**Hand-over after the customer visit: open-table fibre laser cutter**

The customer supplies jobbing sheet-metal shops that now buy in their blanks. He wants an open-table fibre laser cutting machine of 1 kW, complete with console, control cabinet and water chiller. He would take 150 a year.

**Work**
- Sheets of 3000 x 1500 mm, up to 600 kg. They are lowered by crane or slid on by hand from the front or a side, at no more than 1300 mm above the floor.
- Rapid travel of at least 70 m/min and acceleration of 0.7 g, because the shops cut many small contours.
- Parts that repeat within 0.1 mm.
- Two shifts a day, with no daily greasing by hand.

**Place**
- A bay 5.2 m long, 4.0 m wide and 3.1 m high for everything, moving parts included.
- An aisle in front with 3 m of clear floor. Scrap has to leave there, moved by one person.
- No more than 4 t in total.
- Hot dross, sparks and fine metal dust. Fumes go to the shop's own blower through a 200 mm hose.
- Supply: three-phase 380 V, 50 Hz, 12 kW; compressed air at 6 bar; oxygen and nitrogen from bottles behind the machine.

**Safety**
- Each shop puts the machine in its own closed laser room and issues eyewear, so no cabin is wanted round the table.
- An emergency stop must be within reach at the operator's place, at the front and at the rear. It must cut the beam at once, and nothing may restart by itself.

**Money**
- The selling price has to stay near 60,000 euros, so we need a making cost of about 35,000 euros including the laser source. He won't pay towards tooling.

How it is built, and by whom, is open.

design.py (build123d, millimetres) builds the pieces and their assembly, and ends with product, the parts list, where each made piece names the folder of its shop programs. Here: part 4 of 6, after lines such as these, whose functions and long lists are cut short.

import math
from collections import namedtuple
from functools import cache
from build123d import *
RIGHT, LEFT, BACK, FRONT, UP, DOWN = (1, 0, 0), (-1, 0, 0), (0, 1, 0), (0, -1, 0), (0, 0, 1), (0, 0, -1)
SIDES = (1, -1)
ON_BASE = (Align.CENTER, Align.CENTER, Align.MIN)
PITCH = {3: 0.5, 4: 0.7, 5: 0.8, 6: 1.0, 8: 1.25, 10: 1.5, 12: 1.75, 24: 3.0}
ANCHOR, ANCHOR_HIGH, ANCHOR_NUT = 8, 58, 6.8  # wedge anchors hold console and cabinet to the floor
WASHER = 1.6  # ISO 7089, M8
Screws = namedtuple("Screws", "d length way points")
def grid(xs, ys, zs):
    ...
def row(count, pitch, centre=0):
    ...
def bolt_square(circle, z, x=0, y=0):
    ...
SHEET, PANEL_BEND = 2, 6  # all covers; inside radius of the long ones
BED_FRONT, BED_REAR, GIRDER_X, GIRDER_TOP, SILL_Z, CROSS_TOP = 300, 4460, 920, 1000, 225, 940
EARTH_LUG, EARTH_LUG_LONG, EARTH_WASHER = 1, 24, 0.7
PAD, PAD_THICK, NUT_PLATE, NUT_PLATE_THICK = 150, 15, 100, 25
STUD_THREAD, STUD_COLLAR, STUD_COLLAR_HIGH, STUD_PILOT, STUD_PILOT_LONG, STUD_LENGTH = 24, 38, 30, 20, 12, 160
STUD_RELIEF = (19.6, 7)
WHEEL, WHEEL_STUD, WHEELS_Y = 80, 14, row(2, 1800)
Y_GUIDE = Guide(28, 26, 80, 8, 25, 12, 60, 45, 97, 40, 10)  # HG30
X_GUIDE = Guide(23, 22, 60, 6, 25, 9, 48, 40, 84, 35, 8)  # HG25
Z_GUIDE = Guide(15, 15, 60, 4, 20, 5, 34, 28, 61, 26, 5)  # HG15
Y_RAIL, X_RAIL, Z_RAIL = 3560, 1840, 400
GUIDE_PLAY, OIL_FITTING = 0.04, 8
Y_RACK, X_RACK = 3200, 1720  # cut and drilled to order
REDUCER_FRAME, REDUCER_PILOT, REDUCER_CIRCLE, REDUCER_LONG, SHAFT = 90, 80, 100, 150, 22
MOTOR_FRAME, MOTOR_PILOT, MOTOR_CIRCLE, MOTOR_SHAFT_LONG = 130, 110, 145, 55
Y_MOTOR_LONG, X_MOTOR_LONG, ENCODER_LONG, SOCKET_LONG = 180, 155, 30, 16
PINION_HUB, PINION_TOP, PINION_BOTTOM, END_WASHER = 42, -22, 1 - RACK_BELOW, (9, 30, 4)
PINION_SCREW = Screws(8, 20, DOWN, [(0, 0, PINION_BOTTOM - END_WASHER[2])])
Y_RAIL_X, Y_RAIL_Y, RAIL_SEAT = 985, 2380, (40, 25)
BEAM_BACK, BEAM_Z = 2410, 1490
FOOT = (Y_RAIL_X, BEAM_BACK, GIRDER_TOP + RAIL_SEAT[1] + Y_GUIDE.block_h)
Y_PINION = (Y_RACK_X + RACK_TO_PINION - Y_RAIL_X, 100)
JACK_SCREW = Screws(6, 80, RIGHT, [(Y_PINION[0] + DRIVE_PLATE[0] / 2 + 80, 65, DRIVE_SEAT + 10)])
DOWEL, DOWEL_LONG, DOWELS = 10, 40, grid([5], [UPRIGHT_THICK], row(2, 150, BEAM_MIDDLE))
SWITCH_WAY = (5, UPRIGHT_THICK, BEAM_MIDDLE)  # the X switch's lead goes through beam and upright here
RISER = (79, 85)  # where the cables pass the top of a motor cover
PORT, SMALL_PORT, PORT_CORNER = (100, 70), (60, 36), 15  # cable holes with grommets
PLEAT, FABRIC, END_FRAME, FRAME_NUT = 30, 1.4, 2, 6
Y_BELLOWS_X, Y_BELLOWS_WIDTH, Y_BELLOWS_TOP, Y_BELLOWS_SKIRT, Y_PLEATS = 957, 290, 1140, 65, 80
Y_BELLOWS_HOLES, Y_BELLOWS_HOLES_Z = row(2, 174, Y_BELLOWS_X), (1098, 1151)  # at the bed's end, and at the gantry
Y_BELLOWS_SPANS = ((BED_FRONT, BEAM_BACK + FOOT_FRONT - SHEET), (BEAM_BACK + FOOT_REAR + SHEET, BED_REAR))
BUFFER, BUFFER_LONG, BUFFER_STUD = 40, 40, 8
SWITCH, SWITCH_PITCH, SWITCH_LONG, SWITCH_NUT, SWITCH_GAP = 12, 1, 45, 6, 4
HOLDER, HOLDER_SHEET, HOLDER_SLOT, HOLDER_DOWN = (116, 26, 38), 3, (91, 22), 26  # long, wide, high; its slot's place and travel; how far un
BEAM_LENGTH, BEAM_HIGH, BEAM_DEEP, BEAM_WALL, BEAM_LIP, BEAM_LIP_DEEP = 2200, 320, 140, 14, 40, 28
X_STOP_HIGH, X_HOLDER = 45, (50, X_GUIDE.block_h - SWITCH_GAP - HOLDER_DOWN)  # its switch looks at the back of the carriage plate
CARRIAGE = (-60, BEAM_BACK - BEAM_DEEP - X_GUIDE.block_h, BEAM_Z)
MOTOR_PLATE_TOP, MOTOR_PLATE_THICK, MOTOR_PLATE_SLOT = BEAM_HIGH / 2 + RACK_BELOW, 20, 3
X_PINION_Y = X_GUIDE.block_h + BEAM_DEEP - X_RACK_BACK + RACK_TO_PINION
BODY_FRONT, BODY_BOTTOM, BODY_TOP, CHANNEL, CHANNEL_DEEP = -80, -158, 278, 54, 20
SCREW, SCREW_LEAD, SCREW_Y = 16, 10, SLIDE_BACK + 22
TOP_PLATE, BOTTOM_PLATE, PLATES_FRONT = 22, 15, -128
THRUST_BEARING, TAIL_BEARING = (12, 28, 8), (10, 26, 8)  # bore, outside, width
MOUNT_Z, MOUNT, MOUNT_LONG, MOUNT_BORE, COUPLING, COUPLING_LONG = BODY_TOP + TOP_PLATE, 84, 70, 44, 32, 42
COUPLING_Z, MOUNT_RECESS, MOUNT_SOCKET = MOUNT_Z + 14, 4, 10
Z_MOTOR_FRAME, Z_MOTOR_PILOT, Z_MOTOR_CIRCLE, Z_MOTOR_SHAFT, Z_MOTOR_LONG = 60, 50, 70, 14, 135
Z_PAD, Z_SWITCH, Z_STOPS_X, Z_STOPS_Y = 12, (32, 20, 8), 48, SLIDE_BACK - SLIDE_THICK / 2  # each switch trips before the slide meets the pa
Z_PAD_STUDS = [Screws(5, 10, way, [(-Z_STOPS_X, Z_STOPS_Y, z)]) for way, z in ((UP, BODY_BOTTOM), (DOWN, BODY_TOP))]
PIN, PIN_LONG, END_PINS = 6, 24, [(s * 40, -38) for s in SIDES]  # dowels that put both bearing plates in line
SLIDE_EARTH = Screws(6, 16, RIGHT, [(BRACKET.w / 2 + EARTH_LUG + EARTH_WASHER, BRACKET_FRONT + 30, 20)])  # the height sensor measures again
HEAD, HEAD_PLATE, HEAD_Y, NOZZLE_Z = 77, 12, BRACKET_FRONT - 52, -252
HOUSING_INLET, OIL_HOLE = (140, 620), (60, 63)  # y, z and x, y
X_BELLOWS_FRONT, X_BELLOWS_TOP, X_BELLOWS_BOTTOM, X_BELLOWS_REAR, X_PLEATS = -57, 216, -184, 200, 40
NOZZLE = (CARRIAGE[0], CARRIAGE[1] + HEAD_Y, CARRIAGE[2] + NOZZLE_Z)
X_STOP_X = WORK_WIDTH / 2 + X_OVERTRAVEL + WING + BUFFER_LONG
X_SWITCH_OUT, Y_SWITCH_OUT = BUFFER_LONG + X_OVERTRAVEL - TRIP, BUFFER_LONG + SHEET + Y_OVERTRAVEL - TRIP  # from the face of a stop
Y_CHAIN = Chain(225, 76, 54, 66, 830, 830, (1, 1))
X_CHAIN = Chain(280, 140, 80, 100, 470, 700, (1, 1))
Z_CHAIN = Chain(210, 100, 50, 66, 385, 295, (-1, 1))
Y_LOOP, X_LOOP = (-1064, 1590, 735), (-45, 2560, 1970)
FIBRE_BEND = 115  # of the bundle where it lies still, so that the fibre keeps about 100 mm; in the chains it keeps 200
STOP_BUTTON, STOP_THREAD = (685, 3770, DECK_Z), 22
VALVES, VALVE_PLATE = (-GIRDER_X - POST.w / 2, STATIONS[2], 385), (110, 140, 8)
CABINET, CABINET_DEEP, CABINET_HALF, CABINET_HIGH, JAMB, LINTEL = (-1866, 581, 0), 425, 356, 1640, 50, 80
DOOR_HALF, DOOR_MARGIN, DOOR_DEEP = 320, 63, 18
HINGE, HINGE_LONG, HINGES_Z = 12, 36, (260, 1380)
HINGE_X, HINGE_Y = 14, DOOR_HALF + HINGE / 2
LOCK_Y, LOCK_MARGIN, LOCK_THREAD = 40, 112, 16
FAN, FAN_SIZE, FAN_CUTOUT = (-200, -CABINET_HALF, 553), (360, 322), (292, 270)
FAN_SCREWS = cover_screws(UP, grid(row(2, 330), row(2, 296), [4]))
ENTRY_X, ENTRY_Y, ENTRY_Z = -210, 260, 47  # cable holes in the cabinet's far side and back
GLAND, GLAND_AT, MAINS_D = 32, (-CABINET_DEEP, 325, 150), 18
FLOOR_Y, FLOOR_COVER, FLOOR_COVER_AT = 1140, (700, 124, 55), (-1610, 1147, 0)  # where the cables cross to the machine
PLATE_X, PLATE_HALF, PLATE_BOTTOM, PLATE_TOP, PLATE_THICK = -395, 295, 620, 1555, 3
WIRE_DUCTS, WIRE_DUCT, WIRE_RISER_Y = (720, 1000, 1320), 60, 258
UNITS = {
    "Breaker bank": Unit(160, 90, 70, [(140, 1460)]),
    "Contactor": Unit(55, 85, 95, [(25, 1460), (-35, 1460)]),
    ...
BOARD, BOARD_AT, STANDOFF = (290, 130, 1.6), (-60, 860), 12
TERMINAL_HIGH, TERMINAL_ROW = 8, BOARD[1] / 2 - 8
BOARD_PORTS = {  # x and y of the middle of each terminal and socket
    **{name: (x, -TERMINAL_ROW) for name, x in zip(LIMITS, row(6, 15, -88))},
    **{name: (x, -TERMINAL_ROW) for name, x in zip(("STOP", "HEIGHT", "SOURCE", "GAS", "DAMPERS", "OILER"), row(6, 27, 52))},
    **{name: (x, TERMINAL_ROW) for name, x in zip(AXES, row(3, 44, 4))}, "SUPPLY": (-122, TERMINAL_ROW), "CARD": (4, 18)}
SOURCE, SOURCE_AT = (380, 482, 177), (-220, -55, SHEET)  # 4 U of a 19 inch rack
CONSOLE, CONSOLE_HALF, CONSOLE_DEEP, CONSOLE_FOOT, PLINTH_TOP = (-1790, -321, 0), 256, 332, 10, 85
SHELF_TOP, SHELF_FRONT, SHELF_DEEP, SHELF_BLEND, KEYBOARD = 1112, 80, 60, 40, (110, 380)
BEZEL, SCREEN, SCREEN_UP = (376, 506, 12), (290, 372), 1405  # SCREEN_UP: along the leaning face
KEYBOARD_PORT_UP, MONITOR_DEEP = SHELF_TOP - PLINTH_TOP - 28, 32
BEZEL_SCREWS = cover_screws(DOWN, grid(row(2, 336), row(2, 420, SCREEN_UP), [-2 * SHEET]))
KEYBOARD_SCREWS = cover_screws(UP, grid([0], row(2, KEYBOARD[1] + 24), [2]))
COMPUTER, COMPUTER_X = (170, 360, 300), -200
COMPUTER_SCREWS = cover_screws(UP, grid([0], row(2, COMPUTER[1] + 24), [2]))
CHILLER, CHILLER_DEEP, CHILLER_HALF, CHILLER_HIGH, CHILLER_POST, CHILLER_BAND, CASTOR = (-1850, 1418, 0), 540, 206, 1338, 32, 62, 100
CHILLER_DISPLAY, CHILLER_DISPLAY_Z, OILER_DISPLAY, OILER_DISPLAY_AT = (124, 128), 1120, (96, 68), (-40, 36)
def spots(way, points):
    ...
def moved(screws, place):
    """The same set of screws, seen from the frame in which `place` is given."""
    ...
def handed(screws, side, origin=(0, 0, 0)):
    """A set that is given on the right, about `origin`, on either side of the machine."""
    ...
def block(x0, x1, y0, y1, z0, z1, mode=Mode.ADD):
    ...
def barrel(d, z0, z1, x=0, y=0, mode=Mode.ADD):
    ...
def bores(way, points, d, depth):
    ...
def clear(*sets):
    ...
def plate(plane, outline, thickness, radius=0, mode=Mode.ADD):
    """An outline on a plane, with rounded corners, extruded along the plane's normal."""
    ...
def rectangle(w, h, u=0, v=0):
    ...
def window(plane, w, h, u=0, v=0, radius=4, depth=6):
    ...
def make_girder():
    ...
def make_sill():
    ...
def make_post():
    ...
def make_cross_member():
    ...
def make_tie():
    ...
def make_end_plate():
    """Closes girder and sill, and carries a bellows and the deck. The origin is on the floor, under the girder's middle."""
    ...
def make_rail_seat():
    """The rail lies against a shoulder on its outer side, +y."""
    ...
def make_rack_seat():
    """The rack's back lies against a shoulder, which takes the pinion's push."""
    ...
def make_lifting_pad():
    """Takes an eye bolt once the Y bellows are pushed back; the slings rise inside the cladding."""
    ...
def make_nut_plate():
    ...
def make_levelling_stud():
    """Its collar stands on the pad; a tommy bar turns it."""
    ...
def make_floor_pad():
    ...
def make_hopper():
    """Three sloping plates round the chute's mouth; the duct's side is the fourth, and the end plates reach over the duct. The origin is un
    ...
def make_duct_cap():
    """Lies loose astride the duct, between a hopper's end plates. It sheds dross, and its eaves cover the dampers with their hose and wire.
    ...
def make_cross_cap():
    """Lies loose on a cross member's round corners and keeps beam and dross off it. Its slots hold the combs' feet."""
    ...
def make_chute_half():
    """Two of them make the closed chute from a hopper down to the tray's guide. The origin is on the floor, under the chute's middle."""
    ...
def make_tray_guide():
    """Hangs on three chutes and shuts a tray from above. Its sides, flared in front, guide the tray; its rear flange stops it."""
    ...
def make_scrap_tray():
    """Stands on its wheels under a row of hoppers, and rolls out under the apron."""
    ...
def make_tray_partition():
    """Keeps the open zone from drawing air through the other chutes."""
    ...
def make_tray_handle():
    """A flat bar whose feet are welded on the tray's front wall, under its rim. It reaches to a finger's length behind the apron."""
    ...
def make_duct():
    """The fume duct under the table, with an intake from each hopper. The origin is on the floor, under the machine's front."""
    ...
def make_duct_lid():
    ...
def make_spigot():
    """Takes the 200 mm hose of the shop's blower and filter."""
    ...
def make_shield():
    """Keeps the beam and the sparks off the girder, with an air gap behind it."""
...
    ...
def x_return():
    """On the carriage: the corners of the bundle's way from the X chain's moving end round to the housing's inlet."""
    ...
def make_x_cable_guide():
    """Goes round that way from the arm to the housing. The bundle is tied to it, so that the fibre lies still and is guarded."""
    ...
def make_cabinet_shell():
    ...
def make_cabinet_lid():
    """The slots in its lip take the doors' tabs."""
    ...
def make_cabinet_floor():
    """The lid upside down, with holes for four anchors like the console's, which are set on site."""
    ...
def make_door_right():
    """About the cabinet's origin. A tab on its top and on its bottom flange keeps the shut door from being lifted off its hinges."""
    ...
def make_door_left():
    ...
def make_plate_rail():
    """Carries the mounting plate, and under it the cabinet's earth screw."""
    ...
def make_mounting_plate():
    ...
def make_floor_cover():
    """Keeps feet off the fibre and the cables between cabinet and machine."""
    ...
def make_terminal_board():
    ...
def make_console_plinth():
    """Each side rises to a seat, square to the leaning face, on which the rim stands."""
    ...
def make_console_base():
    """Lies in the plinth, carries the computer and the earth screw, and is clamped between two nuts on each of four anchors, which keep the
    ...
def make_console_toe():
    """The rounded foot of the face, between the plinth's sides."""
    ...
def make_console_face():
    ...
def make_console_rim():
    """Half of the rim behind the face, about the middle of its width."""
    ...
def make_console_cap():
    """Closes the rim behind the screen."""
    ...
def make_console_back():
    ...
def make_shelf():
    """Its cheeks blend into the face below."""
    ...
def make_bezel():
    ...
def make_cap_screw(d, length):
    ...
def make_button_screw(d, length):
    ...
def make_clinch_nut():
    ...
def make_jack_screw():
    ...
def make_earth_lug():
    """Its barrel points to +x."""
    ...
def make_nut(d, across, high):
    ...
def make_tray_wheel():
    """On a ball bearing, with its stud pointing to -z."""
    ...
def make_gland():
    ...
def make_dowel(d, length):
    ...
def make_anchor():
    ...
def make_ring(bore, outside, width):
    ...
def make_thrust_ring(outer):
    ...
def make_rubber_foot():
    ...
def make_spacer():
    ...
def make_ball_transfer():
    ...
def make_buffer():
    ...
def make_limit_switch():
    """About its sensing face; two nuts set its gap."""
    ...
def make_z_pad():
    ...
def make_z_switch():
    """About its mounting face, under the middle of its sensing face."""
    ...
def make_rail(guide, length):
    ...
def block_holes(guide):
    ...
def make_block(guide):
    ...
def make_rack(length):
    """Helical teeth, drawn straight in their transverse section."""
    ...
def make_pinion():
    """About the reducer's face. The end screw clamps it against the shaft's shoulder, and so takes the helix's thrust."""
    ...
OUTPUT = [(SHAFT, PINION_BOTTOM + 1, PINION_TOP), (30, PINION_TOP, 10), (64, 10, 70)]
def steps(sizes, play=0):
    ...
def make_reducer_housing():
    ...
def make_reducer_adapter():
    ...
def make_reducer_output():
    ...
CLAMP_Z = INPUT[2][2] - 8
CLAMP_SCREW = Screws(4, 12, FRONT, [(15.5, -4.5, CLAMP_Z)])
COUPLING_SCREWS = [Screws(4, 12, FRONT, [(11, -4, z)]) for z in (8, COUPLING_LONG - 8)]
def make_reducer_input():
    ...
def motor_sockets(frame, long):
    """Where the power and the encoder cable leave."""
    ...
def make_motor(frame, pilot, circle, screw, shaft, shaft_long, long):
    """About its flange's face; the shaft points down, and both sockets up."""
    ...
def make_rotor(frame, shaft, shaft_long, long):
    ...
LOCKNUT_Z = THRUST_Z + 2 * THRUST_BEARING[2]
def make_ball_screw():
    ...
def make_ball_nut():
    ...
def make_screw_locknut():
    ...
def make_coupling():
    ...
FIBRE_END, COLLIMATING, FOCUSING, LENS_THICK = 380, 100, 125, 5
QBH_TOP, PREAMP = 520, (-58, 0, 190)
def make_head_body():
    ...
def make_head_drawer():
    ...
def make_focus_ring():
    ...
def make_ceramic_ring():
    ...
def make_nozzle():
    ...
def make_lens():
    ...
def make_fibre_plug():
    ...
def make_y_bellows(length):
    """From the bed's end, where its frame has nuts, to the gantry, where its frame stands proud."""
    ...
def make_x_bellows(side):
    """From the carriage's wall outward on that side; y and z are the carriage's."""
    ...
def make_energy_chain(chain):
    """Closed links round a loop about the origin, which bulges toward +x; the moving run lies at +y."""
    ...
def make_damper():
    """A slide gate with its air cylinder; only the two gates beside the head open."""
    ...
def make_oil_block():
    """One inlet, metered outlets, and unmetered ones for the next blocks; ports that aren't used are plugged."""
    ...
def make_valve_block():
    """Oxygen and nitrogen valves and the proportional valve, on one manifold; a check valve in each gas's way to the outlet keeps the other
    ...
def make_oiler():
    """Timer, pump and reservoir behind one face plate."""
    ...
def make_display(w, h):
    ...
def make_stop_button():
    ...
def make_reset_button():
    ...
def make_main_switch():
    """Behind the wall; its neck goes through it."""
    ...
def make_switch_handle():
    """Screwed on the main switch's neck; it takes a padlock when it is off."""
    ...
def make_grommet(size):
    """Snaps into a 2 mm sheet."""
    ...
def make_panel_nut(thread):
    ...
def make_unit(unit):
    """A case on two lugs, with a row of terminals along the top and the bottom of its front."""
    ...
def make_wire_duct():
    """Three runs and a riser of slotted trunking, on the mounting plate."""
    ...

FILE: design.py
def make_filter_fan():
    with BuildPart() as part:
        plate(Plane.XY, rectangle(*FAN_SIZE), 4, 6)
        plate(Plane.XY, rectangle(FAN_SIZE[0] - 50, FAN_SIZE[1] - 44), 14, 6)
        block(-125, 125, 96, 114, 4, 14, Mode.SUBTRACT)  # its air inlet
        block(2 - FAN_CUTOUT[0] / 2, FAN_CUTOUT[0] / 2 - 2, 2 - FAN_CUTOUT[1] / 2, FAN_CUTOUT[1] / 2 - 2, -20, 0)
        barrel(220, -80, -20)
        barrel(210, -80, -20, mode=Mode.SUBTRACT)
        barrel(80, -70, -20)
        clear(FAN_SCREWS)
    return part.part


def make_laser_source():
    d, w, h = SOURCE
    with BuildPart() as part:
        block(-d / 2, d / 2 - 3, 20 - w / 2, w / 2 - 20, 0, h)
        block(d / 2 - 3, d / 2, -w / 2, w / 2, 0, h)
        block(3 - d / 2, d / 2 - 6, 23 - w / 2, w / 2 - 23, 3, h - 3, Mode.SUBTRACT)
        block(-d / 2 + 20, d / 2 - 30, 50 - w / 2, w / 2 - 50, 3, 50)  # cold plate and pump diodes
        for s in SIDES:
            block(d / 2, d / 2 + 16, s * (w / 2 - 30), s * (w / 2 - 40), 90, h - 15)
    return part.part


def make_hinge_pin(side):
    """The fixed half of a weld-on hinge, with its leaf on the jamb."""
    with BuildPart() as part:
        barrel(HINGE - 1, -HINGE_LONG, 0)
        barrel(7, 0, 20)
        block(-HINGE_X, 0, -2, 2, -HINGE_LONG, -1)
        block(-HINGE_X, 2 - HINGE_X, -2 * side, 24 * side, -HINGE_LONG - 10, 0)
    return part.part


def make_hinge_socket():
    with BuildPart() as part:
        barrel(HINGE, 0.05, HINGE_LONG)
        barrel(7.1, 0, 21, mode=Mode.SUBTRACT)
        block(-4, 2, -HINGE / 2, -4.5, 0.05, HINGE_LONG)
    return part.part


TONGUE_Z, TONGUE_THICK = -DOOR_DEEP - SHEET - 0.7, 3
LOCK_BARREL = [(11, TONGUE_Z, -4), (13, -4, 1)]
TONGUE_SCREW = Screws(4, 12, DOWN, [(0, 0, TONGUE_Z - TONGUE_THICK)])


def make_lock_case():
    with BuildPart() as part:
        steps([(LOCK_THREAD, -DOOR_DEEP + 2, 0), (22, 0, 2)])
        steps(LOCK_BARREL, GUIDE_PLAY)
        barrel(8, 0, 2, mode=Mode.SUBTRACT)
    return part.part


def make_lock_barrel():
    with BuildPart() as part:
        steps(LOCK_BARREL)
        block(-3, 3, -3, 3, TONGUE_Z - TONGUE_THICK + 0.3, TONGUE_Z)
        block(-1, 1, -3.5, 3.5, -3, 1, Mode.SUBTRACT)
        bores(DOWN, TONGUE_SCREW.points, 4, 14)
    return part.part


def make_lock_tongue():
    """A quarter turn brings it behind the lip of the roof or the floor."""
    with BuildPart() as part:
        block(-7, LOCK_MARGIN - LINTEL + 12, -7, 7, TONGUE_Z - TONGUE_THICK, TONGUE_Z)
        block(-3.03, 3.03, -3.03, 3.03, TONGUE_Z - TONGUE_THICK, TONGUE_Z, Mode.SUBTRACT)
    return part.part


def make_monitor():
    with BuildPart() as part:
        plate(Plane.XY.offset(-2 * SHEET), rectangle(BEZEL[0] - 20, BEZEL[1] - 60, 0, SCREEN_UP), SHEET, 4)
        block(-SCREEN[0] / 2, SCREEN[0] / 2, SCREEN_UP - SCREEN[1] / 2, SCREEN_UP + SCREEN[1] / 2, -MONITOR_DEEP, BEZEL[2] - 3)
        clear(BEZEL_SCREWS)
    return part.part


def make_keyboard():
    d, w = KEYBOARD
    with BuildPart() as part:
        plate(Plane.XY, rectangle(d + 16, w + 40), 2, 4)
        block(-d / 2, d / 2, -w / 2, w / 2, -18, 0)
        with Locations(*grid(row(5, 20), row(14, 26), [2])):
            Box(16, 22, 1, align=ON_BASE)
        clear(KEYBOARD_SCREWS)
    return part.part


def make_computer():
    d, w, h = COMPUTER
    with BuildPart() as part:
        block(-d / 2, d / 2, -w / 2, w / 2, 0, h)
        block(2 - d / 2, d / 2 - 2, 2 - w / 2, w / 2 - 2, 2, h - 2, Mode.SUBTRACT)
        block(-30, 30, -w / 2 - 20, w / 2 + 20, 0, 2)
        clear(COMPUTER_SCREWS)
    return part.part


# ================================================================ chiller

def chiller_sides():
    """Plane and width of each of its four sides."""
    middle = -CHILLER_DEEP / 2
    return [(Plane((middle + s * CHILLER_DEEP / 2, 0, 0), x_dir=(0, s, 0), z_dir=(s, 0, 0)), 2 * CHILLER_HALF) for s in SIDES] \
        + [(Plane((middle, s * CHILLER_HALF, 0), x_dir=(-s, 0, 0), z_dir=(0, s, 0)), CHILLER_DEEP) for s in SIDES]


def chiller_box(inset, z0, z1, mode=Mode.ADD):
    block(inset - CHILLER_DEEP, -inset, inset - CHILLER_HALF, CHILLER_HALF - inset, z0, z1, mode)


def make_chiller_frame():
    with BuildPart() as part:
        chiller_box(0, CASTOR, CHILLER_HIGH)
        chiller_box(SHEET, CASTOR + SHEET, CHILLER_HIGH - SHEET, Mode.SUBTRACT)
        for plane, width in chiller_sides():
            window(plane, width - 2 * CHILLER_POST, CHILLER_HIGH - CASTOR - 2 * CHILLER_BAND, 0, (CHILLER_HIGH + CASTOR) / 2)
    return part.part


def make_chiller_panels():
    with BuildPart() as part:
        chiller_box(SHEET, CASTOR + SHEET, CHILLER_HIGH - SHEET)
        chiller_box(SHEET + 1, CASTOR, CHILLER_HIGH, Mode.SUBTRACT)
        with Locations(*grid([-CHILLER_DEEP], [0], row(16, 24, 1000))):  # air outlet
            Box(10, 300, 12, mode=Mode.SUBTRACT)
    return part.part


def make_chiller_works():
    """Compressor, pump, tank and condenser."""
    floor = CASTOR + SHEET
    with BuildPart() as part:
        chiller_box(10, floor, floor + 3)
        barrel(150, floor, floor + 280, -400, -90)
        barrel(110, floor, floor + 200, -400, 100)
        block(-280, -30, -170, 170, floor, floor + 560)
        block(-277, -33, -167, 167, floor + 3, floor + 557, Mode.SUBTRACT)
        block(-525, -500, -170, 170, floor, CHILLER_HIGH - 120)
    return part.part


def make_castor():
    with BuildPart() as part:
        block(-30, 30, -25, 25, CASTOR - 4, CASTOR)
        block(-14, 14, -17, 17, 30, CASTOR - 4)
        with Locations(Pos(-10, 0, 37.5) * Rot(90, 0, 0)):
            Cylinder(37.5, 26)
    return part.part


# ================================================================ pieces

S235, DC01, AL, AL_SHEET = "mild steel S235", "steel DC01", "aluminium 6061-T6", "aluminium 5052-H32"
WHITE, RED, DARK, BLACK = "#f4f4f4 paint", "#a81c28 paint", "#303032 paint", "#1b1b1c paint"
SHAPES, PIECES = {}, {}


def made(material, finish, *makers):
    for maker in makers:
        folder = maker.__name__.removeprefix("make_")
        name = folder.replace("_", " ").capitalize()
        SHAPES[name], PIECES[name] = cache(maker), {"folder": folder, "material": material, "finish": finish}


def bought(name, sold_as, shape, finish=None, material=None, grams=None, threads=None):
    SHAPES[name] = cache(shape)
    PIECES[name] = {k: v for k, v in dict(bought=sold_as, finish=finish, material=material, grams=grams, threads=threads).items() if v}


def threads(d, way, points, depth, male=False, pitch=None):
    return [{"male": male, "d": d, "pitch": pitch or PITCH[d], "from": list(p), "to": list(Vector(p) - Vector(way) * depth)} for p in points]


made(S235, BLACK, make_girder, make_sill, make_post, make_cross_member, make_tie, make_end_plate, make_nut_plate, make_floor_pad, make_hopper, make_spigot, make_shield,
     make_lifting_pad, make_y_stop, make_stanchion, make_panel_post, make_valve_plate, make_y_chain_tray, make_y_chain_arm, make_x_chain_tray, make_rail_seat, make_rack_seat,
     make_scrap_tray, make_tray_partition, make_tray_handle, make_deck_rib, make_switch_holder, make_floor_cover, make_console_base)
made(S235, DARK, make_table_edge, make_table_front, make_table_rear, make_foot_plate_right, make_foot_plate_left, make_foot_upright_right, make_foot_upright_left, make_foot_gusset)
made(S235, "#3c3c3e steel", make_slat, make_comb, make_duct_cap, make_cross_cap)
made(S235, WHITE, make_z_anchor, make_x_chain_arm, make_x_cable_guide)
made(S235, RED, make_plate_rail)
made("steel C45", "blackened steel", make_levelling_stud, make_drive_plate)
made(DC01, BLACK, make_duct, make_duct_lid, make_chute_half, make_tray_guide)
made(DC01, WHITE, make_corner_right, make_corner_left, make_front_deck, make_apron, make_side_right, make_side_left, make_rear_panel, make_rear_deck,
     make_housing_right, make_housing_left, make_housing_roof, make_door_right, make_door_left, make_console_plinth, make_console_toe, make_console_face, make_console_rim,
     make_console_cap, make_shelf, make_housing_lid)
made(DC01, RED, make_red_frame, make_rear_cover, make_hood_front, make_hood_side, make_cabinet_shell, make_cabinet_lid, make_cabinet_floor, make_console_back)
made(DC01, DARK, make_fascia, make_hatch_front, make_hatch_rear, make_foot_cover_right, make_foot_cover_left, make_end_cover_right, make_end_cover_left,
     make_motor_cover_right, make_motor_cover_left, make_motor_lid, make_bellows_frame)
made("galvanised steel DX51D", "zinc steel", make_mounting_plate)
made("aluminium A356", "aluminium", make_beam)
made(AL, "aluminium", make_x_stop, make_carriage_plate, make_motor_plate, make_z_body, make_top_plate, make_bottom_plate, make_motor_mount, make_nut_housing, make_slide_plate,
     make_bearing_cap, make_head_bracket)
made(AL, RED, make_front_band, make_bezel)
made(AL_SHEET, "aluminium", make_mast)
made("FR4", "green", make_terminal_board)
PIECES["Levelling stud"]["threads"] = threads(STUD_THREAD, UP, [(0, 0, STUD_LENGTH)], STUD_LENGTH - STUD_COLLAR_HIGH - STUD_RELIEF[1], True)
PIECES["Nut plate"]["threads"] = threads(STUD_THREAD, UP, [(0, 0, NUT_PLATE_THICK)], NUT_PLATE_THICK)

for d, lengths in {3: (6, 12), 4: (12, 16, 20), 5: (12, 16, 20, 25, 90), 6: (16, 20, 25, 30), 8: (20, 25, 35), 12: (40,)}.items():
    for length in lengths:
        bought(f"Screw M{d}x{length}", f"ISO4762 M{d}x{length}", lambda d=d, length=length: make_cap_screw(d, length))
bought("Cover screw", "ISO7380 M5x10", lambda: make_button_screw(5, 10))
bought("Chain screw", "ISO7380 M5x12", lambda: make_button_screw(5, 12))
bought("Long cover screw", "ISO7380 M5x16", lambda: make_button_screw(5, 16))
bought("White cover screw", "ISO7380 M5x10", lambda: make_button_screw(5, 10), WHITE)
bought("Panel screw", "ISO7380 M8x16", lambda: make_button_screw(8, 16), WHITE)
bought("Housing screw with thread lock", "ISO7380 M8x16", lambda: make_button_screw(8, 16), WHITE)
bought("Jack screw", f"ISO4017 M{JACK_SCREW.d}x{JACK_SCREW.length}", make_jack_screw)
bought("Earth lug", "ring terminal M6, 10 mm2", make_earth_lug, "copper", "copper")
bought("Earth washer", "toothed lock washer DIN 6798 A, M6", lambda: make_ring(6.4, 11, EARTH_WASHER), "zinc steel", "spring steel")
bought("Earth nut", "ISO4032 M6", lambda: make_nut(6, 10, 5.2))
bought("Floor anchor", f"wedge anchor M{ANCHOR} x 135 for concrete", make_anchor, "zinc steel", "steel", threads=threads(ANCHOR, UP, [(0, 0, ANCHOR_HIGH)], ANCHOR_HIGH, True))
bought("Anchor nut", f"ISO4032 M{ANCHOR}", lambda: make_nut(ANCHOR, 13, ANCHOR_NUT))
bought("Clinch nut", "CLINCH M5", make_clinch_nut)
bought("End washer", "hardened shaft end washer 9 x 30 x 4", lambda: make_ring(*END_WASHER), "blackened steel", "steel C45")
bought("Lock nut", "ISO4032 M24", lambda: make_nut(STUD_THREAD, 36, 21.5))
bought("Jack nut", "ISO4035 M6", lambda: make_nut(JACK_SCREW.d, 10, 3))
bought("Switch nut", f"ISO4035 M{SWITCH}x{SWITCH_PITCH}", lambda: make_nut(SWITCH, 18, SWITCH_NUT))
bought("Wheel nut", "ISO7040 M8", lambda: make_nut(8, 13, 9.2))
bought("Washer", "ISO7089 M8", lambda: make_ring(8.4, 16, WASHER))
bought("Tray wheel", f"stud wheel {WHEEL} x 20, M8, on a ball bearing", make_tray_wheel, "black plastic", "PA6", 160, threads(8, UP, [(0, 0, 0)], WHEEL_STUD, True))
bought("Gland", "cable gland M32 x 1.5", make_gland, "black plastic", "PA6", threads=threads(GLAND, UP, [(0, 0, 0)], 12, True, 1.5))
bought("Gland nut", "panel nut M32 x 1.5", lambda: make_panel_nut(GLAND), "black plastic", "PA6", threads=threads(GLAND, UP, [(0, 0, 0)], 6, pitch=1.5))
bought("Dowel", f"ISO2338 {DOWEL}x{DOWEL_LONG}", lambda: make_dowel(DOWEL, DOWEL_LONG))
bought("Small dowel", f"ISO2338 {PIN}x{PIN_LONG}", lambda: make_dowel(PIN, PIN_LONG))
bought("Rubber foot", f"FOOT 30x{CONSOLE_FOOT}", make_rubber_foot)
bought("Tail bearing inner", "BEARING 6000", lambda: make_ring(TAIL_BEARING[0], 15.1, TAIL_BEARING[2]))
bought("Tail bearing outer", "BEARING 6000", lambda: make_ring(15.7, *TAIL_BEARING[1:]))
for ring, outer in (("inner", False), ("outer", True)):
    bought(f"Thrust bearing {ring}", "angular-contact ball bearing 7001, 12 x 28 x 8, matched pair", lambda outer=outer: make_thrust_ring(outer), "steel", "bearing steel 100Cr6")
bought("Spacer", "hexagon spacer M3 x 12, male and female", make_spacer, "brass", "brass C360", threads=threads(3, UP, [(0, 0, 0)], 6, True) + threads(3, UP, [(0, 0, STANDOFF)], 7))
bought("Ball transfer", "flanged ball transfer CY-25A", make_ball_transfer, "chrome", "steel", 140)
bought("Buffer", "polyurethane buffer 40 x 40 with M8 stud", make_buffer, "#c8862a plastic", "TPU", 75, threads(BUFFER_STUD, UP, [(0, 0, 0)], 12, True))
bought("Limit switch", "inductive proximity switch M12 x 1, 24 V PNP, normally closed, 8 mm on all metals", make_limit_switch, "nickel", "brass C360", 30,
       threads(SWITCH, UP, [(0, 0, -5)], SWITCH_LONG - 5, True, SWITCH_PITCH))
bought("Z pad", f"polyurethane buffer 20 x {Z_PAD} with M5 stud", make_z_pad, "#c8862a plastic", "TPU", 7, threads(5, UP, [(0, 0, 0)], Z_PAD_STUDS[0].length, True))
bought("Z switch", "flat inductive proximity switch 32 x 20 x 8, 24 V PNP, 8 mm on all metals", make_z_switch, "black plastic", "PBT-GF30", 10)

for axis, guide, length in (("Y", Y_GUIDE, Y_RAIL), ("X", X_GUIDE, X_RAIL), ("Z", Z_GUIDE, Z_RAIL)):
    size = {8: 30, 6: 25, 4: 15}[guide.screw]
    bought(f"{axis} rail", f"profile rail HGR{size} x {length}", lambda g=guide, n=length: make_rail(g, n), "steel", "bearing steel 100Cr6")
    bought(f"{axis} block", f"linear ball guide block HGH{size}CA, preloaded, with wipers and oil fitting", lambda g=guide: make_block(g), "steel", "bearing steel 100Cr6",
           {30: 880, 25: 510, 15: 180}[size], threads(guide.screw, UP, block_holes(guide), guide.tapped))
RACK_SET = "rack and pinion set, module 2, helical, hardened and ground, 30 teeth"
bought("Y rack", RACK_SET, lambda: make_rack(Y_RACK), "steel", "steel C45")
bought("X rack", RACK_SET, lambda: make_rack(X_RACK), "steel", "steel C45")
bought("Pinion", RACK_SET, make_pinion, "steel", "case-hardening steel 16MnCr5")
REDUCER = "planetary reducer, 90 frame, 5:1, under 3 arcmin, 160 N m"
bought("Reducer", REDUCER, make_reducer_housing, "blackened steel", "steel", 1900)
bought("Reducer adapter", REDUCER, make_reducer_adapter, "aluminium", AL, 900, threads(8, UP, bolt_square(MOTOR_CIRCLE, REDUCER_LONG), 18))
bought("Reducer output", REDUCER, make_reducer_output, "steel", "steel", 1200, threads(PINION_SCREW.d, DOWN, [(0, 0, OUTPUT[0][1])], 19))
bought("Reducer input", REDUCER, make_reducer_input, "steel", "steel", 400, threads(4, FRONT, [(CLAMP_SCREW.points[0][0], 0.75, CLAMP_Z)], 9))
for axis, sold_as, grams, sizes in (
        ("Y", "AC servo motor 380 V 1.5 kW, 7.2 N m, 2000 rpm, 17 bit encoder", 7500, (MOTOR_FRAME, MOTOR_PILOT, MOTOR_CIRCLE, 8, SHAFT, MOTOR_SHAFT_LONG, Y_MOTOR_LONG)),
        ("X", "AC servo motor 380 V 1 kW, 4.8 N m, 2000 rpm, 17 bit encoder", 6500, (MOTOR_FRAME, MOTOR_PILOT, MOTOR_CIRCLE, 8, SHAFT, MOTOR_SHAFT_LONG, X_MOTOR_LONG)),
        ("Z", "AC servo motor 230 V 400 W, 1.27 N m, 3000 rpm, 17 bit encoder, 24 V brake", 1900, (Z_MOTOR_FRAME, Z_MOTOR_PILOT, Z_MOTOR_CIRCLE, 5, Z_MOTOR_SHAFT, 30, Z_MOTOR_LONG))):
    bought(f"{axis} motor", sold_as, lambda s=sizes: make_motor(*s), "black paint", AL, 0.7 * grams)
    bought(f"{axis} rotor", sold_as, lambda s=sizes: make_rotor(s[0], *s[4:]), "steel", "steel", 0.3 * grams)
BALL_SCREW = f"ball screw SFU1610, {SCREW} x {SCREW_LEAD}, with machined ends"
bought("Ball screw", BALL_SCREW, make_ball_screw, "steel", "bearing steel 100Cr6", threads=threads(12, DOWN, [(0, 0, LOCKNUT_Z)], COUPLING_Z - 2 - LOCKNUT_Z, True, 1))
bought("Ball nut", BALL_SCREW, make_ball_nut, "steel", "bearing steel 100Cr6")
bought("Screw locknut", "precision locknut M12 x 1", make_screw_locknut, "blackened steel", "steel", threads=threads(12, DOWN, [(0, 0, 0)], 10, pitch=1))
bought("Coupling", "bellows coupling 32 x 42, bores 10 and 14, clamping hubs", make_coupling, "aluminium", AL, 70,
       threads(4, FRONT, [(s.points[0][0], 0.75, s.points[0][2]) for s in COUPLING_SCREWS], 9))

CUTTING_HEAD = f"fibre laser cutting head, QBH, 3 kW, {COLLIMATING} / {FOCUSING} mm lenses, capacitive nozzle"
bought("Head", CUTTING_HEAD, make_head_body, "aluminium", AL, 2900)
bought("Head drawer", CUTTING_HEAD, make_head_drawer, "black paint", AL, 60)
bought("Focus ring", CUTTING_HEAD, make_focus_ring, RED, AL, 60)
bought("Lens", CUTTING_HEAD, make_lens, "clear", "glass", 8)
bought("Ceramic ring", CUTTING_HEAD, make_ceramic_ring, "white", "ceramic", 25)
bought("Nozzle", CUTTING_HEAD, make_nozzle, "copper", "copper")
bought("Fibre plug", CUTTING_HEAD, make_fibre_plug, "steel", "stainless steel 304", 400)

for name, shape, grams in (("Y front", lambda: make_y_bellows(Y_BELLOWS_SPANS[0][1] - BED_FRONT), 3100), ("Y rear", lambda: make_y_bellows(BED_REAR - Y_BELLOWS_SPANS[1][0]), 3100),
                           ("X right", lambda: make_x_bellows(1), 2200), ("X left", lambda: make_x_bellows(-1), 2200)):
    count = Y_PLEATS if name[0] == "Y" else X_PLEATS
    lengths = f"{count} pleats of {PLEAT}, {2 * (count * FABRIC + END_FRAME):.0f} closed to {1.5 * PLEAT * count:.0f} open"
    bought(f"Pleated bellows {name}", f"way cover bellows {name}, {lengths}, flame-resistant fabric with end frames", shape, "#38383a fabric" if name[0] == "Y" else "#19191a fabric", "fabric", grams,
           threads(5, LEFT, [(0, x - Y_BELLOWS_X, Y_BELLOWS_HOLES_Z[0] - Y_BELLOWS_TOP) for x in Y_BELLOWS_HOLES], FRAME_NUT) if name[0] == "Y" else None)
for axis, chain in (("Y", Y_CHAIN), ("X", X_CHAIN), ("Z", Z_CHAIN)):
    bought(f"Closed energy chain {axis}", f"energy chain {chain.w} x {chain.h}, bend radius {chain.radius}, with end brackets and strain-relief combs", lambda c=chain: make_energy_chain(c), "#222223 plastic", "PA6-GF30")
for name, size in (("Grommet", PORT), ("Small grommet", SMALL_PORT)):
    bought(name, f"snap-in grommet {size[0]} x {size[1]}", lambda size=size: make_grommet(size), "black rubber", "rubber EPDM")

bought("Damper", "pneumatic slide damper 340 x 100 with 24 V valve", make_damper, "zinc steel", "steel", 3000)
bought("Oil block", "oil distributor, eight ports, with metering valves", make_oil_block, "brass", "brass C360", 180)
bought("Valve block", "cutting gas manifold: two solenoid valves 24 V 25 bar, proportional valve 0 to 1 MPa, two check valves 25 bar", make_valve_block, "aluminium", AL, 1800)
OILER_UNIT = "timed oil pump 24 V 20 W, 2 litres, panel mounted"
bought("Oiler", OILER_UNIT, make_oiler, "#a39c9a plastic", "ABS", 2500)
bought("Oiler display", OILER_UNIT, lambda: make_display(*OILER_DISPLAY), "#1a1d28 plastic", "PC", 20)
bought("Stop button", "emergency stop button 22 mm, two contacts, 24 V", make_stop_button, "red plastic", "PA6", 60, threads(STOP_THREAD, UP, [(0, 0, 0)], 45, True, 1))
bought("Reset button", "push button 22 mm, one contact, 24 V", make_reset_button, "blue plastic", "PA6", 40, threads(STOP_THREAD, UP, [(0, 0, 0)], 45, True, 1))
bought("Button nut", "panel nut M22 x 1", lambda: make_panel_nut(STOP_THREAD), "black plastic", "PA6", threads=threads(STOP_THREAD, UP, [(0, 0, 0)], 6, pitch=1))
bought("Main switch", "main isolator switch 3 x 40 A, 400 V, for a 22 mm hole", make_main_switch, "#54585c plastic", "PA6", 250, threads(STOP_THREAD, UP, [(0, 0, 8)], 8 + SHEET, True, 1))
bought("Switch handle", "red and yellow rotary handle for a main isolator, for padlocks", make_switch_handle, "red plastic", "PA6", 60, threads(STOP_THREAD, DOWN, [(0, 0, 0)], 10, pitch=1))

for name, sold_as, finish, grams in (
        ("Breaker bank", "circuit breakers and earth terminals on a top-hat rail: main 3 x 32 A, drives 3 x 16 A, laser 20 A, chiller 16 A, control 6 A", "#dcdcd8 plastic", 1300),
        ("Contactor", "contactor 3 x 25 A, 24 V coil, with mirror contact", "#54585c plastic", 450), ("Safety relay", "two-channel safety relay 24 V, manual reset, 0.5 s delay", "#e8c020 plastic", 350),
        ("Mains filter", "mains filter 230 V 6 A", "zinc steel", 250), ("Power supply", "switching power supply 230 V to 24 V 10 A", "aluminium", 800),
        ("Servo drive", "servo drive 3 x 380 V 1.5 kW, 5.4 A, 16 A peak, STO, dynamic brake", "#cfc8b8 plastic", 2100), ("Z servo drive", "servo drive 230 V 400 W, 2.8 A, 8.4 A peak, STO, brake output", "#cfc8b8 plastic", 1000),
        ("Height controller", "capacitive height controller 24 V with servo port, limit inputs and Ethernet", "#3a4450 plastic", 700),
        ("Door terminals", "two feed-through terminals 2.5 mm2 for the laser room's door contact, unbridged", "#c8862a plastic", 60)):
    bought(name, sold_as, lambda unit=UNITS[name]: make_unit(unit), finish, "PC-ABS V0", grams)
bought("Wire duct", "slotted wire duct 60 x 60", make_wire_duct, "#7488a8 plastic", "PVC")
bought("Filter fan", "filter fan 230 V 40 W", make_filter_fan, "#eeeeee plastic", "ABS V0", 3000)
bought("Laser source", "fibre laser source 1 kW, 1064 nm, 230 V 3.5 kW, water cooled, with interlock", make_laser_source, "black paint", "steel", 30000)
for hand, side in (("right", 1), ("left", -1)):
    bought(f"Hinge pin {hand}", f"weld-on lift-off hinge 12 x 72, {hand}-hand pin", lambda side=side: make_hinge_pin(side), RED, S235)
bought("Hinge socket", "weld-on lift-off hinge 12 x 72, socket", make_hinge_socket, WHITE, S235)
bought("Lock", "quarter-turn cabinet lock M16 with detent", make_lock_case, WHITE, "zinc", threads=threads(LOCK_THREAD, UP, [(0, 0, 0)], DOOR_DEEP - 2, True, 1))
bought("Lock barrel", "quarter-turn cabinet lock M16 with detent", make_lock_barrel, WHITE, "zinc", threads=threads(4, DOWN, [(0, 0, TONGUE_Z - TONGUE_THICK + 0.3)], 13))
bought("Lock tongue", "cam for a quarter-turn lock, 6 mm square", make_lock_tongue, "zinc steel", "steel")
bought("Lock ring", "panel nut M16 x 1", lambda: make_panel_nut(LOCK_THREAD), "zinc steel", "zinc", threads=threads(LOCK_THREAD, UP, [(0, 0, 0)], 6, pitch=1))
bought("Monitor", "open-frame monitor 19 inch, 12 V 25 W", make_monitor, "#333335 plastic", "ABS", 4200)
bought("Keyboard", "panel-mount USB keyboard with touch pad", make_keyboard, "#eeeeee plastic", "ABS", 900)
bought("Computer", "industrial computer 230 V 250 W with motion control card", make_computer, "black paint", "steel", 8000)
CHILLER_UNIT = "two-circuit water chiller 230 V 2 kW with thermostat and flow switch, on castors"
bought("Chiller", CHILLER_UNIT, make_chiller_frame, RED, DC01, 16000)
bought("Chiller panels", CHILLER_UNIT, make_chiller_panels, WHITE, DC01, 17000)
bought("Chiller works", CHILLER_UNIT, make_chiller_works, "black paint", "steel", 45000)
bought("Chiller panel", CHILLER_UNIT, lambda: make_display(*CHILLER_DISPLAY), "#7fa6bd plastic", "ABS", 200)
bought("Chiller display", CHILLER_UNIT, lambda: make_display(76, 52), "#1a1d28 plastic", "PC", 20)
bought("Chiller castor", CHILLER_UNIT, make_castor, "black plastic", "PA6", 500)


# ================================================================ copies, and the order in which they go together

Copy = namedtuple("Copy", "name piece shape body stage group way travel along")
COPIES, CLINCHED = [], []
OWN, OUT, IN = "along its own z", "from its side of the machine", "from the machine's middle"


def put(stage, piece, places, body="bed", way=UP, travel=100, group=None, along=False):
    """Places copies of a piece, and notes how they come in. `body` and `group` may be tuples, which share out the places.
    `along`: they come in one step with the copies before them."""
    share = lambda value, k: value[k * len(value) // len(places)] if isinstance(value, tuple) else value
    first = len(COPIES)
    for k, place in enumerate(places):
        shape = place * SHAPES[piece]()
        if way in (OUT, IN):
            comes = (math.copysign(1, shape.bounding_box(optimal=False).center().X) * (1 if way == OUT else -1), 0, 0)
        else:
            comes = tuple(round(v, 4) + 0 for v in place.z_axis.direction) if way == OWN else way
        COPIES.append(Copy(f"{piece}-{len(named(piece)) + 1}", piece, shape, share(body, k), stage, share(group, k), comes, travel, along))
    return [c.shape for c in COPIES[first:]]


def drive_in(stage, piece, sets, body="bed", group=None, spare=1):
    """Places sets of screws; `spare` is how far before its hole a screw is lined up."""
    return put(stage, piece, [place for s in sets for place in spots(s.way, s.points)], body, OWN, sets[0].length + spare, group)


def clinch_in(sheet, grip, sets, thick=SHEET):
    """Presses nuts into the far face of that copy, for screws whose heads stand `grip` above it."""
    host, first = next(c for c in COPIES if c.name == sheet), len(COPIES)
    seats = [place * Pos(0, 0, -grip - thick) * Rot(180, 0, 0) for s in sets for place in spots(s.way, s.points)]
    nuts = put(host.stage, "Clinch nut", seats, host.body, OWN, 3, host.group)
    CLINCHED.extend([c.name, sheet, "press"] for c in COPIES[first:])
    return nuts


def under(sets):
    """The places of the washers under these screws."""
    return [place * Pos(0, 0, -WASHER) for s in sets for place in spots(s.way, s.points)]


def earth_places(screw, barrel_way):
    """Of the lug, and of the toothed washer over it."""
    plane = Plane(screw.points[0], x_dir=barrel_way, z_dir=screw.way).offset(-EARTH_WASHER)
    return plane.offset(-EARTH_LUG).location, plane.location


def bond_places(screw):
    """Inside the console's wall: of the toothed washer, the lug and the nut on an earth bolt."""
    plane = Plane(Vector(CONSOLE) + screw.points[0], x_dir=FRONT, z_dir=RIGHT).offset(SHEET)
    return [plane.offset(d).location for d in (0, EARTH_WASHER, EARTH_WASHER + EARTH_LUG)]


def on(places, *sets):
    return [moved(s, place) for place in places for s in sets]


def sided(origin, *sets):
    return [handed(s, side, origin) for side in SIDES for s in sets]


def pair(origin, middle):
    """A flat piece on the right, and the same on the left; `middle` is the x of its mid-plane."""
    return [Pos(origin), Pos(-origin[0] - 2 * middle, *origin[1:])]


def at(xs, ys, zs):
    return [Pos(p) for p in grid(xs, ys, zs)]


def named(piece):
    return [c.name for c in COPIES if c.piece == piece]


def joined(how, piece, *others, gap=0.9):
    """Joins each copy of the piece to those copies of the others that it touches."""
    box = cache(lambda name: next(c.shape for c in COPIES if c.name == name).bounding_box(optimal=False))
    near = lambda a, b: all(u0 - gap < v1 and v0 - gap < u1 for u0, u1, v0, v1 in zip(box(a).min, box(a).max, box(b).min, box(b).max))
    return [[a, b, how] for a in named(piece) for other in others for b in named(other) if (other != piece or a < b) and near(a, b)]


def order(groups):
    """Steps by stage; a group is built aside, and comes in the way that `groups` gives after its last step."""
    coming = lambda names, way, travel: {"put": names, **(way if isinstance(way, dict) else {"path": way} if isinstance(way, list) else {"from": list(way), "travel": travel})}
    steps, latest = [], {}
    for c in sorted(COPIES, key=lambda c: c.stage):
        last, step = latest.get(c.group, (None, None))
        if not (last and (c.along or (last.piece, last.stage, last.way) == (c.piece, c.stage, c.way) and c.piece not in ONE_BY_ONE)):
            step = coming([], c.way, c.travel)
            steps.append((c.group, step))
        step["put"].append(c.name)
        latest[c.group] = c, step
    result = []
    for group, step in steps:
        if not group:
            result.append(step)
        elif step is latest[group][1]:
            result += [{"group": group, "steps": [s for g, s in steps if g == group]}, coming(["@" + group], *groups[group])]
    return result


ONE_BY_ONE = ("Rail seat", "Rack seat", "Hopper", "Chute half", "Console rim", "Thrust bearing outer")


# ================================================================ cables and hoses

# Diameter and sheath
POWER, ENCODER, LEAD, MULTICORE, FLEX, MAINS = (10, "orange rubber"), (8, "black rubber"), (4, "black rubber"), (10, "grey rubber"), (9, "black rubber"), (MAINS_D, "black rubber")
FIBRE, WATER, GAS, OIL, WIRE = (9, "yellow rubber"), (8, "blue rubber"), (8, "white rubber"), (4, "#d8b860 rubber"), (5, "grey rubber")
EARTH, AIR = (6, "green-yellow rubber"), (8, "#6aa8d8 rubber")
LANES, LAYER = row(6, 10.5), 12  # the bundle is six cables wide
TRAY_BUNDLE = [(-4.5, 5.5), (5, 4.5), (1.5, 10.5), (6, 11)]  # across and up in the X tray's ties: power, encoder, switch lead, oil
BUNDLE_Z, FORK_X, RISE_Y, DROP_Y = 18, -1250, 2600, 270


def way(body, corners, radius, lane=(0, 0), across=RIGHT):
    """Points along a line with rounded corners, of one radius or one each; `lane` is the place in a bundle whose width starts out `across`."""
    radii = radius if isinstance(radius, tuple) else [radius] * len(corners)
    corners = [Vector(c) for c in corners]
    heads = [(b - a).normalized() for a, b in zip(corners, corners[1:])]
    offset = Vector(across) * lane[0] + heads[0].cross(Vector(across)) * lane[1]
    points = [(corners[0] + offset, heads[0])]
    for corner, a, b, r in zip(corners[1:], heads, heads[1:], radii):
        back = r * math.tan(math.radians(a.get_angle(b)) / 2)
        points.append((corner - a * back + offset, a))
        offset = offset.rotate(Axis((0, 0, 0), a.cross(b)), a.get_angle(b))
        points.append((corner + b * back + offset, b))
    return [(body, p, head) for p, head in points + [(corners[-1] + offset, heads[-1])]]


def legs(start, *moves):
    """Corners from a start; each move sets some of x, y and z."""
    corners = [Vector(start)]
    for move in moves:
        corners.append(Vector(*[move.get(axis, v) for axis, v in zip("xyz", corners[-1])]))
    return corners


def cable(kind, *ways):
    points = [point for points in ways for point in points]
    points = points[:1] + [b for a, b in zip(points, points[1:]) if (b[1] - a[1]).length > 4]
    return {"d": kind[0], "finish": kind[1], "through": [[body, [round(v, 1) for v in p], [round(v, 3) for v in head]] for body, p, head in points]}


def terminal(name, k=0, copy=0, top=False):
    """The front of a terminal in the cabinet."""
    if name == "Terminal board":
        return Vector(CABINET) + (PLATE_X + STANDOFF + BOARD[2] + TERMINAL_HIGH, BOARD_AT[0] + BOARD_PORTS[k][0], BOARD_AT[1] + BOARD_PORTS[k][1])
    w, h, d, places = UNITS[name]
    return Vector(CABINET) + (PLATE_X + d, places[copy][0] + row(w // 18, 18)[k], places[copy][1] + (h / 2 - 11) * (1 if top else -1))


def in_front(point):
    return max(point.X + 50, CABINET[0] + PLATE_X + 105)


def from_panel(start):
    return way("bed", legs(start, dict(x=in_front(start) + 70 * (start.Z > WIRE_DUCTS[-1])), dict(z=WIRE_DUCTS[0])), 35)


def out_of_cabinet(lane):
    start = Vector(CABINET) + (ENTRY_X, DROP_Y, 300)
    return way("bed", legs(start, dict(z=ENTRY_Z - LAYER / 2), dict(y=CABINET[1] + CABINET_HALF + 27), dict(y=FLOOR_Y - 112, z=BUNDLE_Z), dict(y=FLOOR_Y), dict(x=FORK_X)),
               (90, FIBRE_BEND, FIBRE_BEND, 90), lane)


def along_floor(lane):
    return way("bed", legs((FORK_X, FLOOR_Y, BUNDLE_Z), dict(x=Y_LOOP[0]), dict(y=RISE_Y), dict(z=300)), 150, lane, FRONT)


def through(chain, place, fixed, moving, lane):
    """Round an energy chain, from its fixed to its moving end."""
    r = chain.radius - lane[1]
    stations = [(fixed, -90, chain.fixed), (fixed, -90, 0), (fixed, -45, 0), (moving, 45, 0), (moving, 90, 0), (moving, 90, chain.moving)]
    frames = [(body, place * Pos(-run, 0, -lane[0]) * Rot(0, 0, angle) * Pos(r, 0, 0)) for body, angle, run in stations]
    return [(body, frame.position, frame.y_axis.direction) for body, frame in frames]


def through_y_chain(lane):
    x, y, z = Y_LOOP
    low, high = z - Y_CHAIN.radius, z + Y_CHAIN.radius
    return (way("bed", legs((x, RISE_Y, low - FIBRE_BEND), dict(z=low), dict(y=y + Y_CHAIN.fixed)), FIBRE_BEND, lane) + through(Y_CHAIN, y_chain_place(), "bed", "gantry", lane)
            + way("gantry", legs((x, y + Y_CHAIN.moving, high), dict(y=BEAM_BACK + Y_PINION[1]), dict(z=FOOT[2] + 60)), 90, lane))


def up_the_gantry(lane):
    return way("gantry", legs((Y_LOOP[0], BEAM_BACK + RISER[1], BEAM_Z), dict(z=X_LOOP[2] - X_CHAIN.radius), dict(x=Y_LOOP[0] + 90)), 90, lane, BACK)


def through_x_chain(lane):
    corners = [corner + CARRIAGE for corner in x_return()]
    return through(X_CHAIN, x_chain_place(), "gantry", "carriage", lane) + way("carriage", corners, (FIBRE_BEND, FIBRE_BEND, 135, 135), lane, BACK)


def through_z_chain(x):
    return through(Z_CHAIN, Pos(CARRIAGE) * z_chain_place(), "carriage", "slide", (-x, 0))


def on_carriage(body, corners, radius):
    return way(body, [corner + CARRIAGE for corner in corners], radius)


def to_carriage(lane):
    return through_y_chain(lane) + up_the_gantry(lane) + through_x_chain(lane)


def x_switch_lead(side):
    """From behind the upright, through the beam, and over its ribs to the switch."""
    tail = BEAM_BACK - BEAM_DEEP - X_HOLDER[1] - HOLDER_DOWN + SWITCH_LONG
    return legs((side * (Y_RAIL_X + SWITCH_WAY[0]), BEAM_BACK + 60, BEAM_Z), dict(y=tail + 16), dict(x=side * (X_STOP_X - X_SWITCH_OUT), z=BEAM_Z + side * X_HOLDER[0]), dict(y=tail))


def axis_cables():
    """The eighteen that run through the Y chain beside the oil line."""
    feed = lambda start, lane: from_panel(start) + out_of_cabinet(lane) + along_floor(lane)
    y_top, result = FOOT[2] + y_drive_place().position.Z + REDUCER_LONG, []
    for k, kind in enumerate((POWER, ENCODER)):
        x, _, z = motor_sockets(MOTOR_FRAME, Y_MOTOR_LONG)[k]
        socket_x, socket_y, over = Y_RAIL_X + Y_PINION[0] + x, BEAM_BACK + Y_PINION[1], y_top + z + 60
        lane = (LANES[k], -LAYER)  # right Y motor, by way of the X chain's tray
        result.append(cable(kind, feed(terminal("Servo drive", 3 * k, 0), lane), through_y_chain(lane), up_the_gantry(lane),
                            way("gantry", over_the_beam(k, dict(z=over)) + [(socket_x, socket_y, over), (socket_x, socket_y, y_top + z)], 30)))
        lane = (LANES[4 + k], -LAYER)  # left Y motor
        result.append(cable(kind, feed(terminal("Servo drive", 3 * k, 1), lane), through_y_chain(lane),
                            way("gantry", legs((Y_LOOP[0] + 25 - 12 * k, socket_y + 25, BEAM_Z - 30), dict(z=over + 14 * k), dict(x=-socket_x, y=socket_y), dict(z=y_top + z)), 30)))
        lane = (LANES[5 - k], 0)  # X motor
        x, _, z = motor_sockets(MOTOR_FRAME, X_MOTOR_LONG)[k]
        result.append(cable(kind, feed(terminal("Servo drive", 3 * k, 2), lane), to_carriage(lane),
                            [("carriage", Vector(CARRIAGE) + (0, X_PINION_Y + x, MOTOR_PLATE_TOP + REDUCER_LONG + z), Vector(DOWN))]))
        lane = (LANES[1 - k], 0)  # Z motor, with its brake
        x, _, z = motor_sockets(Z_MOTOR_FRAME, Z_MOTOR_LONG)[k]
        result.append(cable(kind, feed(terminal("Z servo drive", k), lane), to_carriage(lane),
                            on_carriage("carriage", legs((-50, HOUSING_INLET[0] + lane[0], HOUSING_INLET[1]), dict(x=x), dict(y=SCREW_Y), dict(z=MOUNT_Z + MOUNT_LONG + z)), 30)))
        lane = (LANES[2 + k], 0)  # Z limits, to the controller that drives Z
        switch_z, x = (BODY_TOP - 2.5, BODY_BOTTOM + 2.5)[k], Z_STOPS_X + 15.5 + 4.5 * k
        result.append(cable(LEAD, feed(terminal("Height controller", 2 * k), lane), to_carriage(lane),
                            on_carriage("carriage", legs((-50, HOUSING_INLET[0] + lane[0], HOUSING_INLET[1] - 8), dict(x=x), dict(y=PLATES_FRONT - 15), dict(z=switch_z), dict(y=Z_STOPS_Y - Z_SWITCH[1] / 2)), 12)))
    lane = (LANES[2], -LAYER)  # X limits
    result.append(cable(LEAD, feed(terminal("Terminal board", "X_MAX"), lane), through_y_chain(lane), up_the_gantry(lane), way("gantry", over_the_beam(2, dict(z=BEAM_Z)) + x_switch_lead(1), 12)))
    lane = (LANES[3], -LAYER)
    result.append(cable(LEAD, feed(terminal("Terminal board", "X_MIN"), lane), through_y_chain(lane), way("gantry", legs((Y_LOOP[0] + 25, BEAM_BACK + 60, BEAM_Z - 60), dict(z=BEAM_Z)) + x_switch_lead(-1), 12)))

    to_head = lambda x, *moves: through_z_chain(x) + on_carriage("slide", legs((x, HEAD_Y, 560), dict(z=520), *moves), 25)
    lanes = [(a, LAYER) for a in LANES]
    drop = out_of_cabinet(lanes[0])[0][1]
    source_top = Vector(drop.X, drop.Y - 380, SOURCE_AT[2] + SOURCE[2])
    result.append(cable(FIBRE, way("bed", legs(source_top, dict(z=520), dict(y=drop.Y), dict(z=drop.Z)), 190), out_of_cabinet(lanes[0]), along_floor(lanes[0]), to_carriage(lanes[0])[:-1],
                        through_z_chain(0), [("slide", Vector(NOZZLE) + (0, 0, QBH_TOP), Vector(DOWN))]))
    result.append(cable(LEAD, feed(terminal("Height controller", 3), lanes[1]), to_carriage(lanes[1]), to_head(-32, dict(x=PREAMP[0], y=HEAD_Y - 14, z=400), dict(z=NOZZLE_Z + PREAMP[2]))))
    for side, lane in zip(SIDES, lanes[2:4]):  # cooling water for the fibre plug and the collimator
        result.append(cable(WATER, way("bed", from_chiller(90 + 20 * side) + legs((CHILLER_PORTS_X, FLOOR_Y + 50 + 5 * side, 4), dict(x=FORK_X - 300)), 40), along_floor(lane), to_carriage(lane),
                            to_head(16 * side, dict(x=60 * side, z=400), dict(z=NOZZLE_Z + 390), dict(x=22.5 * side))))
    valve_outlet = Vector(VALVES) + (-30, 48, -40)
    result.append(cable(GAS, [("bed", valve_outlet, Vector(BACK))], to_carriage(lanes[4]), to_head(32, dict(x=66, y=HEAD_Y - 14, z=400), dict(z=NOZZLE_Z + 200), dict(y=HEAD_Y, z=NOZZLE_Z + 140), dict(z=NOZZLE_Z + 90), dict(x=27))))
    lane, lug = (0, -LAYER / 2), Vector(SLIDE_EARTH.points[0]) + (2, 0, EARTH_LUG_LONG)  # the slide's earth wire
    result.append(cable(EARTH, feed(terminal("Breaker bank", 4), lane), to_carriage(lane), to_head(41, dict(x=54, z=480), dict(x=lug.X, y=lug.Y, z=300), dict(z=lug.Z))))
    return result
